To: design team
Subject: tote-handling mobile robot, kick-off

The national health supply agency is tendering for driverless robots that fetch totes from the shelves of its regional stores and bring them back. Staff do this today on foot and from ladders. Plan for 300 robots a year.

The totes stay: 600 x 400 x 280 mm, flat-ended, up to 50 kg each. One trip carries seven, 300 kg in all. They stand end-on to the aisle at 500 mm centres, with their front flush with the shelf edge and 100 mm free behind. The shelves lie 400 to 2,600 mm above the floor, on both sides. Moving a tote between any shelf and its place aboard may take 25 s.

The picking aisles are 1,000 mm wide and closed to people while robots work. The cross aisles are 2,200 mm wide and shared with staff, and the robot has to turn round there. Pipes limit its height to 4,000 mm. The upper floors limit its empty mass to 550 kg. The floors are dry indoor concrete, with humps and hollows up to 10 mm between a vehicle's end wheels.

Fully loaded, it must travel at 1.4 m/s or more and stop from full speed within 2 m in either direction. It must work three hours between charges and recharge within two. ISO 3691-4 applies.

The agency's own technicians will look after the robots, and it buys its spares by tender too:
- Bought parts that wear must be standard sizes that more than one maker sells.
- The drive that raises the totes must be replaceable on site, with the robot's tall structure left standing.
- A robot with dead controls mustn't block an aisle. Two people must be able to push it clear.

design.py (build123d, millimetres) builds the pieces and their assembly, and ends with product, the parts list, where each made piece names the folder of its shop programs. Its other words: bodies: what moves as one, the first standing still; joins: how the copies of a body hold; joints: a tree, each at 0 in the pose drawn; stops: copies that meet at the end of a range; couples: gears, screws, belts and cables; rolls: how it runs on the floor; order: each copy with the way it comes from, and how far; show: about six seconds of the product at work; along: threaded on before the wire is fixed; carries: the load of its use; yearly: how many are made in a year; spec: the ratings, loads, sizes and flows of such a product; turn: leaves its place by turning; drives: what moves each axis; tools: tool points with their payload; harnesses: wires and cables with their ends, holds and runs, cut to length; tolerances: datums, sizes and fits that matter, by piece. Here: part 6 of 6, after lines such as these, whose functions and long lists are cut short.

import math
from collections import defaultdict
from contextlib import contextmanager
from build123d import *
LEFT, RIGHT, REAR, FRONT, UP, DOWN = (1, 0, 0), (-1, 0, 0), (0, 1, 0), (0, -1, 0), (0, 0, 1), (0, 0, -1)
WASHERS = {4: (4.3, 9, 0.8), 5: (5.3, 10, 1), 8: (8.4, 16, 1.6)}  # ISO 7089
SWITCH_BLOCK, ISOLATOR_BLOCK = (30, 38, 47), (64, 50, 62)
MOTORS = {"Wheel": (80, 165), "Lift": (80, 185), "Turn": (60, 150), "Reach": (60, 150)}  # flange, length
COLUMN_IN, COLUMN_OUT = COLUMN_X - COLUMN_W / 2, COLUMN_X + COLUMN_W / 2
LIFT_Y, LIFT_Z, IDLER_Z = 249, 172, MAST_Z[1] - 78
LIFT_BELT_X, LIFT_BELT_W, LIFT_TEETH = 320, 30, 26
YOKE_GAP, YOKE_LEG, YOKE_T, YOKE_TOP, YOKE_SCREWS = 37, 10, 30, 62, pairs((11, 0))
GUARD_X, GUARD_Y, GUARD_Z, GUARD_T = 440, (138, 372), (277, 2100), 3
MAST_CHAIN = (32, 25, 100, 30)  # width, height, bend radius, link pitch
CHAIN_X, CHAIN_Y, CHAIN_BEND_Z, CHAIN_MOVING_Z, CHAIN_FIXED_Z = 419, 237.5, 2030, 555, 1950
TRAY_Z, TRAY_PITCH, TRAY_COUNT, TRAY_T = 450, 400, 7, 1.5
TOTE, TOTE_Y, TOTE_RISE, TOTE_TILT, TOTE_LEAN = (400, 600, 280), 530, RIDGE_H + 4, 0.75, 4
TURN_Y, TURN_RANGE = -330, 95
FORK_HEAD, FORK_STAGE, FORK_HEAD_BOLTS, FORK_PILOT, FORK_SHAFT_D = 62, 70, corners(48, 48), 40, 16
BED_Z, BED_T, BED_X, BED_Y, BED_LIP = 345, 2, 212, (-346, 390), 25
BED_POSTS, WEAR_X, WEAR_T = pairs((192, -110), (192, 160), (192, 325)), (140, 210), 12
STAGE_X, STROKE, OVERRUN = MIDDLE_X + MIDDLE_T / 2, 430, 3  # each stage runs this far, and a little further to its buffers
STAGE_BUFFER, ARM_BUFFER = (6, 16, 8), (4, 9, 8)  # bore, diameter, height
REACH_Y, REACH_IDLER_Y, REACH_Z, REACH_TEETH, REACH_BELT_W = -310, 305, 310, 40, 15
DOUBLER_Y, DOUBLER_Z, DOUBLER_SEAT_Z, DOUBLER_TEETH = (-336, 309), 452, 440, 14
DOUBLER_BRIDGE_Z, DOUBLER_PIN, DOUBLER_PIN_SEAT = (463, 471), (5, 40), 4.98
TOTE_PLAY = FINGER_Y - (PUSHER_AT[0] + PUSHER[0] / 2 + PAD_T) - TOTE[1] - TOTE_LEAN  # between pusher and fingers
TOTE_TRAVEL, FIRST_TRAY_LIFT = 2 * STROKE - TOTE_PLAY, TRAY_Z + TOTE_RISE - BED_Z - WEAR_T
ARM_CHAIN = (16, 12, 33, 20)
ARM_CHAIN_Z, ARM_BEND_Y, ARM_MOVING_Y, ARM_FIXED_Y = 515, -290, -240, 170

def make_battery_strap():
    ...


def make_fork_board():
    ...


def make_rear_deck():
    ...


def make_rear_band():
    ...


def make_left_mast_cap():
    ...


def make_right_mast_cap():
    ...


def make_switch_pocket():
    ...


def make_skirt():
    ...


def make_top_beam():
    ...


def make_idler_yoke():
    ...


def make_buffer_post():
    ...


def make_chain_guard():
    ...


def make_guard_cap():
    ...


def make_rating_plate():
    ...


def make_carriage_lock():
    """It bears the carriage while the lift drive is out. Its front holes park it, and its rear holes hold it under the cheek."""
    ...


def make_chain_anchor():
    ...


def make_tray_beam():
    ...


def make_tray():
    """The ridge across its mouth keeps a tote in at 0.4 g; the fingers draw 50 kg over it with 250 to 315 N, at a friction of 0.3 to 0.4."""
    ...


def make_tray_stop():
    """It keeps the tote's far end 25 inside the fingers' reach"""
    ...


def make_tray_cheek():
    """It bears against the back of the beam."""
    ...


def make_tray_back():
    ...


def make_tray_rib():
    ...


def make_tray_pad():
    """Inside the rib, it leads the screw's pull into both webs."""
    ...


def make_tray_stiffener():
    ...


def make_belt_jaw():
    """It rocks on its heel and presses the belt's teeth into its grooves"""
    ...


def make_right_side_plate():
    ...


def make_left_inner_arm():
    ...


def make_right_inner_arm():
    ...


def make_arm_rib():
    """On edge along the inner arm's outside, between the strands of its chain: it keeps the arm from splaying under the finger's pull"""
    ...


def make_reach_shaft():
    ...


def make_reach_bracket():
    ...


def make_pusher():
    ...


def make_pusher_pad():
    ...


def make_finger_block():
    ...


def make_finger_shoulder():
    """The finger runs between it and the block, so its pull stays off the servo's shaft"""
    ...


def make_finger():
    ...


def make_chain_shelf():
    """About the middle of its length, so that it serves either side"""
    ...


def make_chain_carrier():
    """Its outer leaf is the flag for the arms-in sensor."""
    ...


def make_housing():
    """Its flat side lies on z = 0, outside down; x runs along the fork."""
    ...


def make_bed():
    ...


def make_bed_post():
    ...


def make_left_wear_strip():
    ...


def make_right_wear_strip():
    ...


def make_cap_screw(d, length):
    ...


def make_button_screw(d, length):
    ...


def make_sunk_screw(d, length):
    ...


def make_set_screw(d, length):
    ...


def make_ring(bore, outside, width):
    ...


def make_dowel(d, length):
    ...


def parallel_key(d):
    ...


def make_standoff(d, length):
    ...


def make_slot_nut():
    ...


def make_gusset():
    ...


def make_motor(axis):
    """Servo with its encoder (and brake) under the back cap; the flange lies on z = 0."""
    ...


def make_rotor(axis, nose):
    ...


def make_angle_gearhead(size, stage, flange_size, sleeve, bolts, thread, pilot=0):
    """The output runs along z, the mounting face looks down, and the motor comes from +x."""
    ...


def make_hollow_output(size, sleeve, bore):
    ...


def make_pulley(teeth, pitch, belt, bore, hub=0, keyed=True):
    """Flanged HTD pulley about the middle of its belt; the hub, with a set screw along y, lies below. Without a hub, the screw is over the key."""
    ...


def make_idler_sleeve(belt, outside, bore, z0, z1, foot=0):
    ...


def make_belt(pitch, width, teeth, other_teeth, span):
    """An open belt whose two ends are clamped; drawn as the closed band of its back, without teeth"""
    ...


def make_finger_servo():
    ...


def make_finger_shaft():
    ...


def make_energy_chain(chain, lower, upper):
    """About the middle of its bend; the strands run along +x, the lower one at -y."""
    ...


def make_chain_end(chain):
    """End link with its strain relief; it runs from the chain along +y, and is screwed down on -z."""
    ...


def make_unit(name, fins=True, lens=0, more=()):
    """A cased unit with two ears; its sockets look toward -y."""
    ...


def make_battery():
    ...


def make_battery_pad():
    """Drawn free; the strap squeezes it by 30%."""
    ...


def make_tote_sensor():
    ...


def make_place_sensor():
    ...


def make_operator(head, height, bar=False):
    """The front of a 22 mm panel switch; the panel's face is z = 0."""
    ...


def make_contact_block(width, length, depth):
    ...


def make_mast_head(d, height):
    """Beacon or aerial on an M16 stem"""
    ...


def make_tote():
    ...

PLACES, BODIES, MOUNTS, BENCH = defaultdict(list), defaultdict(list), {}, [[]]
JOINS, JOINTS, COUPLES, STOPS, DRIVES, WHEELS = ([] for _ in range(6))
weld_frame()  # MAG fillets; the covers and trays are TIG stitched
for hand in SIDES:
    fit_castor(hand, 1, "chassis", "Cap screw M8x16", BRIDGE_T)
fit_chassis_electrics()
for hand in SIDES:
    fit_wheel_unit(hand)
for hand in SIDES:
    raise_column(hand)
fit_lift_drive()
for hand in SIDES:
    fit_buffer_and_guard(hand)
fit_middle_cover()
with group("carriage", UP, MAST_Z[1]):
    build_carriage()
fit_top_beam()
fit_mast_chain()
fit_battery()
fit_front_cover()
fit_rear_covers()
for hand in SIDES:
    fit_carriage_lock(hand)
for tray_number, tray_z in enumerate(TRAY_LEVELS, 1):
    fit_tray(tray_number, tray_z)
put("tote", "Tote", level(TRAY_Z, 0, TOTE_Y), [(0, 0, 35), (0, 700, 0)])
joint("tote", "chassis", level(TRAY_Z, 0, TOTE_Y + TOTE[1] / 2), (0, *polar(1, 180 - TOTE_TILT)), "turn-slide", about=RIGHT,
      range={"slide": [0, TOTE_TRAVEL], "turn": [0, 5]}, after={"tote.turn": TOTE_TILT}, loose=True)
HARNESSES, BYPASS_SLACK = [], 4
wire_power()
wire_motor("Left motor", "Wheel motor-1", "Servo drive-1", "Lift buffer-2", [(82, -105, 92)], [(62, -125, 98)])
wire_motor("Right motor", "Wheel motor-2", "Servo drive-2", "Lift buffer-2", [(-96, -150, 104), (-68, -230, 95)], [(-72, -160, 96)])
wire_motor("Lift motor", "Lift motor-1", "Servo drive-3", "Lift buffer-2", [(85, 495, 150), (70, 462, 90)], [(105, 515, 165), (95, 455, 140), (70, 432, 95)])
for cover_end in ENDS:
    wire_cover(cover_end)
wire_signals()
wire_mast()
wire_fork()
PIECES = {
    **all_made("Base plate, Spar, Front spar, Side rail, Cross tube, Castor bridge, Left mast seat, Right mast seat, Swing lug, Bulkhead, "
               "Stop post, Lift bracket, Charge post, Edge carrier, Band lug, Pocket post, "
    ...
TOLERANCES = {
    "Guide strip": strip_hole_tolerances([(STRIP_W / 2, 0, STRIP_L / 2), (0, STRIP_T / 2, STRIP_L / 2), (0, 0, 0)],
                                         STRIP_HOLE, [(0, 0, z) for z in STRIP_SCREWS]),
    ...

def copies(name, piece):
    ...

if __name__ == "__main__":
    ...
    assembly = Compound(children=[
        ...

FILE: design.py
        *copies("Cap screw M3x12", make_cap_screw(3, 12)),  # Cap screw M3x12
        *copies("Doubling idler", make_pulley(DOUBLER_TEETH, 5, REACH_BELT_W, 8, keyed=False)),  # Doubling idler
        *copies("Doubling idler sleeve", make_idler_sleeve(REACH_BELT_W, 8, DOUBLER_PIN[0] + 0.05, DOUBLER_SEAT_Z - DOUBLER_Z, 10.5, foot=12)),  # Doubling idler sleeve
        *copies("Idler pin", make_dowel(*DOUBLER_PIN)),  # Idler pin
        *copies("Arm buffer", make_ring(*ARM_BUFFER)),  # Arm buffer
        *copies("Doubling belt", make_belt(5, REACH_BELT_W, DOUBLER_TEETH, DOUBLER_TEETH, DOUBLER_Y[1] - DOUBLER_Y[0])),  # Doubling belt
        *copies("Cap screw M4x22", make_cap_screw(4, 22)),  # Cap screw M4x22
        *copies("Washer M4", make_ring(*WASHERS[4])),  # Washer M4
        *copies("Chain shelf", make_chain_shelf()),  # Chain shelf
        *copies("Arm chain", make_energy_chain(ARM_CHAIN, ARM_FIXED_Y - ARM_BEND_Y, ARM_MOVING_Y - ARM_BEND_Y)),  # Arm chain
        *copies("Arm chain end", make_chain_end(ARM_CHAIN)),  # Arm chain end
        *copies("Button screw M3x8", make_button_screw(3, 8)),  # Button screw M3x8
        *copies("Left inner arm", make_left_inner_arm()),  # Left inner arm
        *copies("Arm rib", make_arm_rib()),  # Arm rib
        *copies("Finger block", make_finger_block()),  # Finger block
        *copies("Finger servo", make_finger_servo()),  # Finger servo
        *copies("Finger shaft", make_finger_shaft()),  # Finger shaft
        *copies("Sunk screw M3x16", make_sunk_screw(3, 16)),  # Sunk screw M3x16
        *copies("Finger", make_finger()),  # Finger
        *copies("Finger shoulder", make_finger_shoulder()),  # Finger shoulder
        *copies("Cap screw M4x25", make_cap_screw(4, 25)),  # Cap screw M4x25
        *copies("Set screw M4x6", make_set_screw(4, 6)),  # Set screw M4x6
        *copies("Sunk screw M4x12", make_sunk_screw(4, 12)),  # Sunk screw M4x12
        *copies("Chain carrier", make_chain_carrier()),  # Chain carrier
        *copies("Sunk screw M3x10", make_sunk_screw(3, 10)),  # Sunk screw M3x10
        *copies("Sunk screw M4x20", make_sunk_screw(4, 20)),  # Sunk screw M4x20
        *copies("Reach shaft", make_reach_shaft()),  # Reach shaft
        *copies("Reach key", parallel_key(FORK_SHAFT_D)),  # Reach key
        *copies("Reach motor", make_motor("Reach")),  # Reach motor
        *copies("Reach rotor", make_rotor("Reach", FORK_STAGE + 17.8)),  # Reach rotor
        *copies("Reach gearhead", make_angle_gearhead(FORK_HEAD, FORK_STAGE, MOTORS["Reach"][0], 26, FORK_HEAD_BOLTS, 5)),  # Reach gearhead
        *copies("Reach output", make_hollow_output(FORK_HEAD, 26, FORK_SHAFT_D)),  # Reach output
        *copies("Reach bracket", make_reach_bracket()),  # Reach bracket
        *copies("Cap screw M5x12", make_cap_screw(5, 12)),  # Cap screw M5x12
        *copies("Reach pulley", make_pulley(REACH_TEETH, 5, REACH_BELT_W, FORK_SHAFT_D, 32)),  # Reach pulley
        *copies("Right side plate", make_right_side_plate()),  # Right side plate
        *copies("Right inner arm", make_right_inner_arm()),  # Right inner arm
        *copies("Fork drive", make_unit("Fork drive")),  # Fork drive
        *copies("Fork board", make_fork_board()),  # Fork board
        *copies("Pick camera", make_unit("Pick camera", fins=False, lens=24)),  # Pick camera
        *copies("Tote sensor", make_tote_sensor()),  # Tote sensor
        *copies("Place sensor", make_place_sensor()),  # Place sensor
        *copies("Bed post", make_bed_post()),  # Bed post
        *copies("Bed", make_bed()),  # Bed
        *copies("Left wear strip", make_left_wear_strip()),  # Left wear strip
        *copies("Right wear strip", make_right_wear_strip()),  # Right wear strip
        *copies("Sunk screw M5x25", make_sunk_screw(5, 25)),  # Sunk screw M5x25
        *copies("Pusher", make_pusher()),  # Pusher
        *copies("Pusher pad", make_pusher_pad()),  # Pusher pad
        *copies("Button screw M5x16", make_button_screw(5, 16)),  # Button screw M5x16
        *copies("Housing", make_housing()),  # Housing
        *copies("Button screw M4x10", make_button_screw(4, 10)),  # Button screw M4x10
        *copies("Top beam", make_top_beam()),  # Top beam
        *copies("Cap screw M8x35", make_cap_screw(8, 35)),  # Cap screw M8x35
        *copies("Idler yoke", make_idler_yoke()),  # Idler yoke
        *copies("Lift idler", make_pulley(LIFT_TEETH, 8, LIFT_BELT_W, 20, keyed=False)),  # Lift idler
        *copies("Lift idler sleeve", make_idler_sleeve(LIFT_BELT_W, 20, 12.2, -YOKE_GAP / 2, YOKE_GAP / 2)),  # Lift idler sleeve
        *copies("Cap screw M12x55", make_cap_screw(12, 55)),  # Cap screw M12x55
        *copies("Buffer post", make_buffer_post()),  # Buffer post
        *copies("Beacon", make_mast_head(36, 70)),  # Beacon
        *copies("Aerial", make_mast_head(24, 90)),  # Aerial
        *copies("Lift belt", make_belt(8, LIFT_BELT_W, LIFT_TEETH, LIFT_TEETH, IDLER_Z - LIFT_Z)),  # Lift belt
        *copies("Belt jaw", make_belt_jaw()),  # Belt jaw
        *copies("Chain anchor", make_chain_anchor()),  # Chain anchor
        *copies("Button screw M4x6", make_button_screw(4, 6)),  # Button screw M4x6
        *copies("Mast chain", make_energy_chain(MAST_CHAIN, CHAIN_BEND_Z - CHAIN_MOVING_Z, CHAIN_BEND_Z - CHAIN_FIXED_Z)),  # Mast chain
        *copies("Mast chain end", make_chain_end(MAST_CHAIN)),  # Mast chain end
        *copies("Battery", make_battery()),  # Battery
        *copies("Battery strap", make_battery_strap()),  # Battery strap
        *copies("Battery pad", make_battery_pad()),  # Battery pad
        *copies("Rear deck", make_rear_deck()),  # Rear deck
        *copies("Switch pocket", make_switch_pocket()),  # Switch pocket
        *copies("Rear band", make_rear_band()),  # Rear band
        *copies("Left mast cap", make_left_mast_cap()),  # Left mast cap
        *copies("Right mast cap", make_right_mast_cap()),  # Right mast cap
        *copies("Isolator", make_operator(42, 28, bar=True)),  # Isolator
        *copies("Isolator contacts", make_contact_block(*ISOLATOR_BLOCK)),  # Isolator contacts
        *copies("Reset button", make_operator(24, 12)),  # Reset button
        *copies("Reset button contacts", make_contact_block(*SWITCH_BLOCK)),  # Reset button contacts
        *copies("Brake release", make_operator(28, 24, bar=True)),  # Brake release
        *copies("Brake release contacts", make_contact_block(*SWITCH_BLOCK)),  # Brake release contacts
        *copies("Skirt", make_skirt()),  # Skirt
        *copies("Chain guard", make_chain_guard()),  # Chain guard
        *copies("Guard standoff", make_standoff(4, GUARD_X - GUARD_T - COLUMN_OUT)),  # Guard standoff
        *copies("Guard cap", make_guard_cap()),  # Guard cap
        *copies("Rating plate", make_rating_plate()),  # Rating plate
        *copies("Carriage lock", make_carriage_lock()),  # Carriage lock
        *copies("Tray beam", make_tray_beam()),  # Tray beam
        *copies("Slot nut", make_slot_nut()),  # Slot nut
        *copies("Gusset", make_gusset()),  # Gusset
        *copies("Cap screw M8x60", make_cap_screw(8, 60)),  # Cap screw M8x60
        *copies("Tray", make_tray()),  # Tray
        *copies("Tray stiffener", make_tray_stiffener()),  # Tray stiffener
        *copies("Tray rib", make_tray_rib()),  # Tray rib
        *copies("Tray pad", make_tray_pad()),  # Tray pad
        *copies("Tray back", make_tray_back()),  # Tray back
        *copies("Tray stop", make_tray_stop()),  # Tray stop
        *copies("Tray cheek", make_tray_cheek()),  # Tray cheek
        *copies("Tote", make_tote()),  # Tote
    ])

product = {
    "name": "Tote-handling mobile robot",
    "yearly": 300,
    "pieces": PIECES,
    "bodies": dict(BODIES),
    "joins": JOINS,
    "joints": JOINTS,
    "stops": STOPS,
    "couples": COUPLES,
    "drives": DRIVES,
    "rolls": {"along": FRONT, "wheels": WHEELS},
    "tools": [{"on": "Pusher-1", "at": (0, TURN_Y, BED_Z + WEAR_T), "payload_kg": 50}],
    "carries": [{"on": ["Left wear strip-1", "Right wear strip-1"], "newtons": 490}, {"on": [f"Tray-{TRAY_COUNT}"], "newtons": 490}],
    "tolerances": TOLERANCES,
    "harnesses": HARNESSES,
    "order": BENCH[0],
    "show": [
        {"move": {"lift": FIRST_TRAY_LIFT, "roll": 300}, "seconds": 0.7},
        {"move": {"reach": STROKE}, "seconds": 0.6},
        {"move": {"reach": STROKE - TOTE_PLAY / 2, "left finger": 90, "right finger": 90, "tote.turn": TOTE_TILT}, "seconds": 0.4},
        {"move": {"reach": 0, "tote.slide": TOTE_TRAVEL}, "seconds": 0.7},
        {"move": {"left finger": 0, "right finger": 0, "tote.turn": 0}, "seconds": 0.3},
        {"move": {"reach": TOTE_PLAY / 2, "tote.turn": TOTE_TILT}, "seconds": 0.2},
        {"move": {"reach": STROKE, "tote.slide": 0}, "seconds": 0.7},
        {"move": {"reach": 0, "tote.turn": 0}, "seconds": 0.5},
        {"move": {"lift": 1700, "turn": -90, "roll": 700}, "seconds": 1.6},
        {"move": {"reach": STROKE}, "seconds": 0.7},
    ],
    "spec": {"size": [904, 1792, 3526], "grams": 405000, "volts": 48,
             "loads": [{"on": f"Finger shoulder-{k}", "newtons": 175, "way": REAR} for k in (1, 2)]},
}
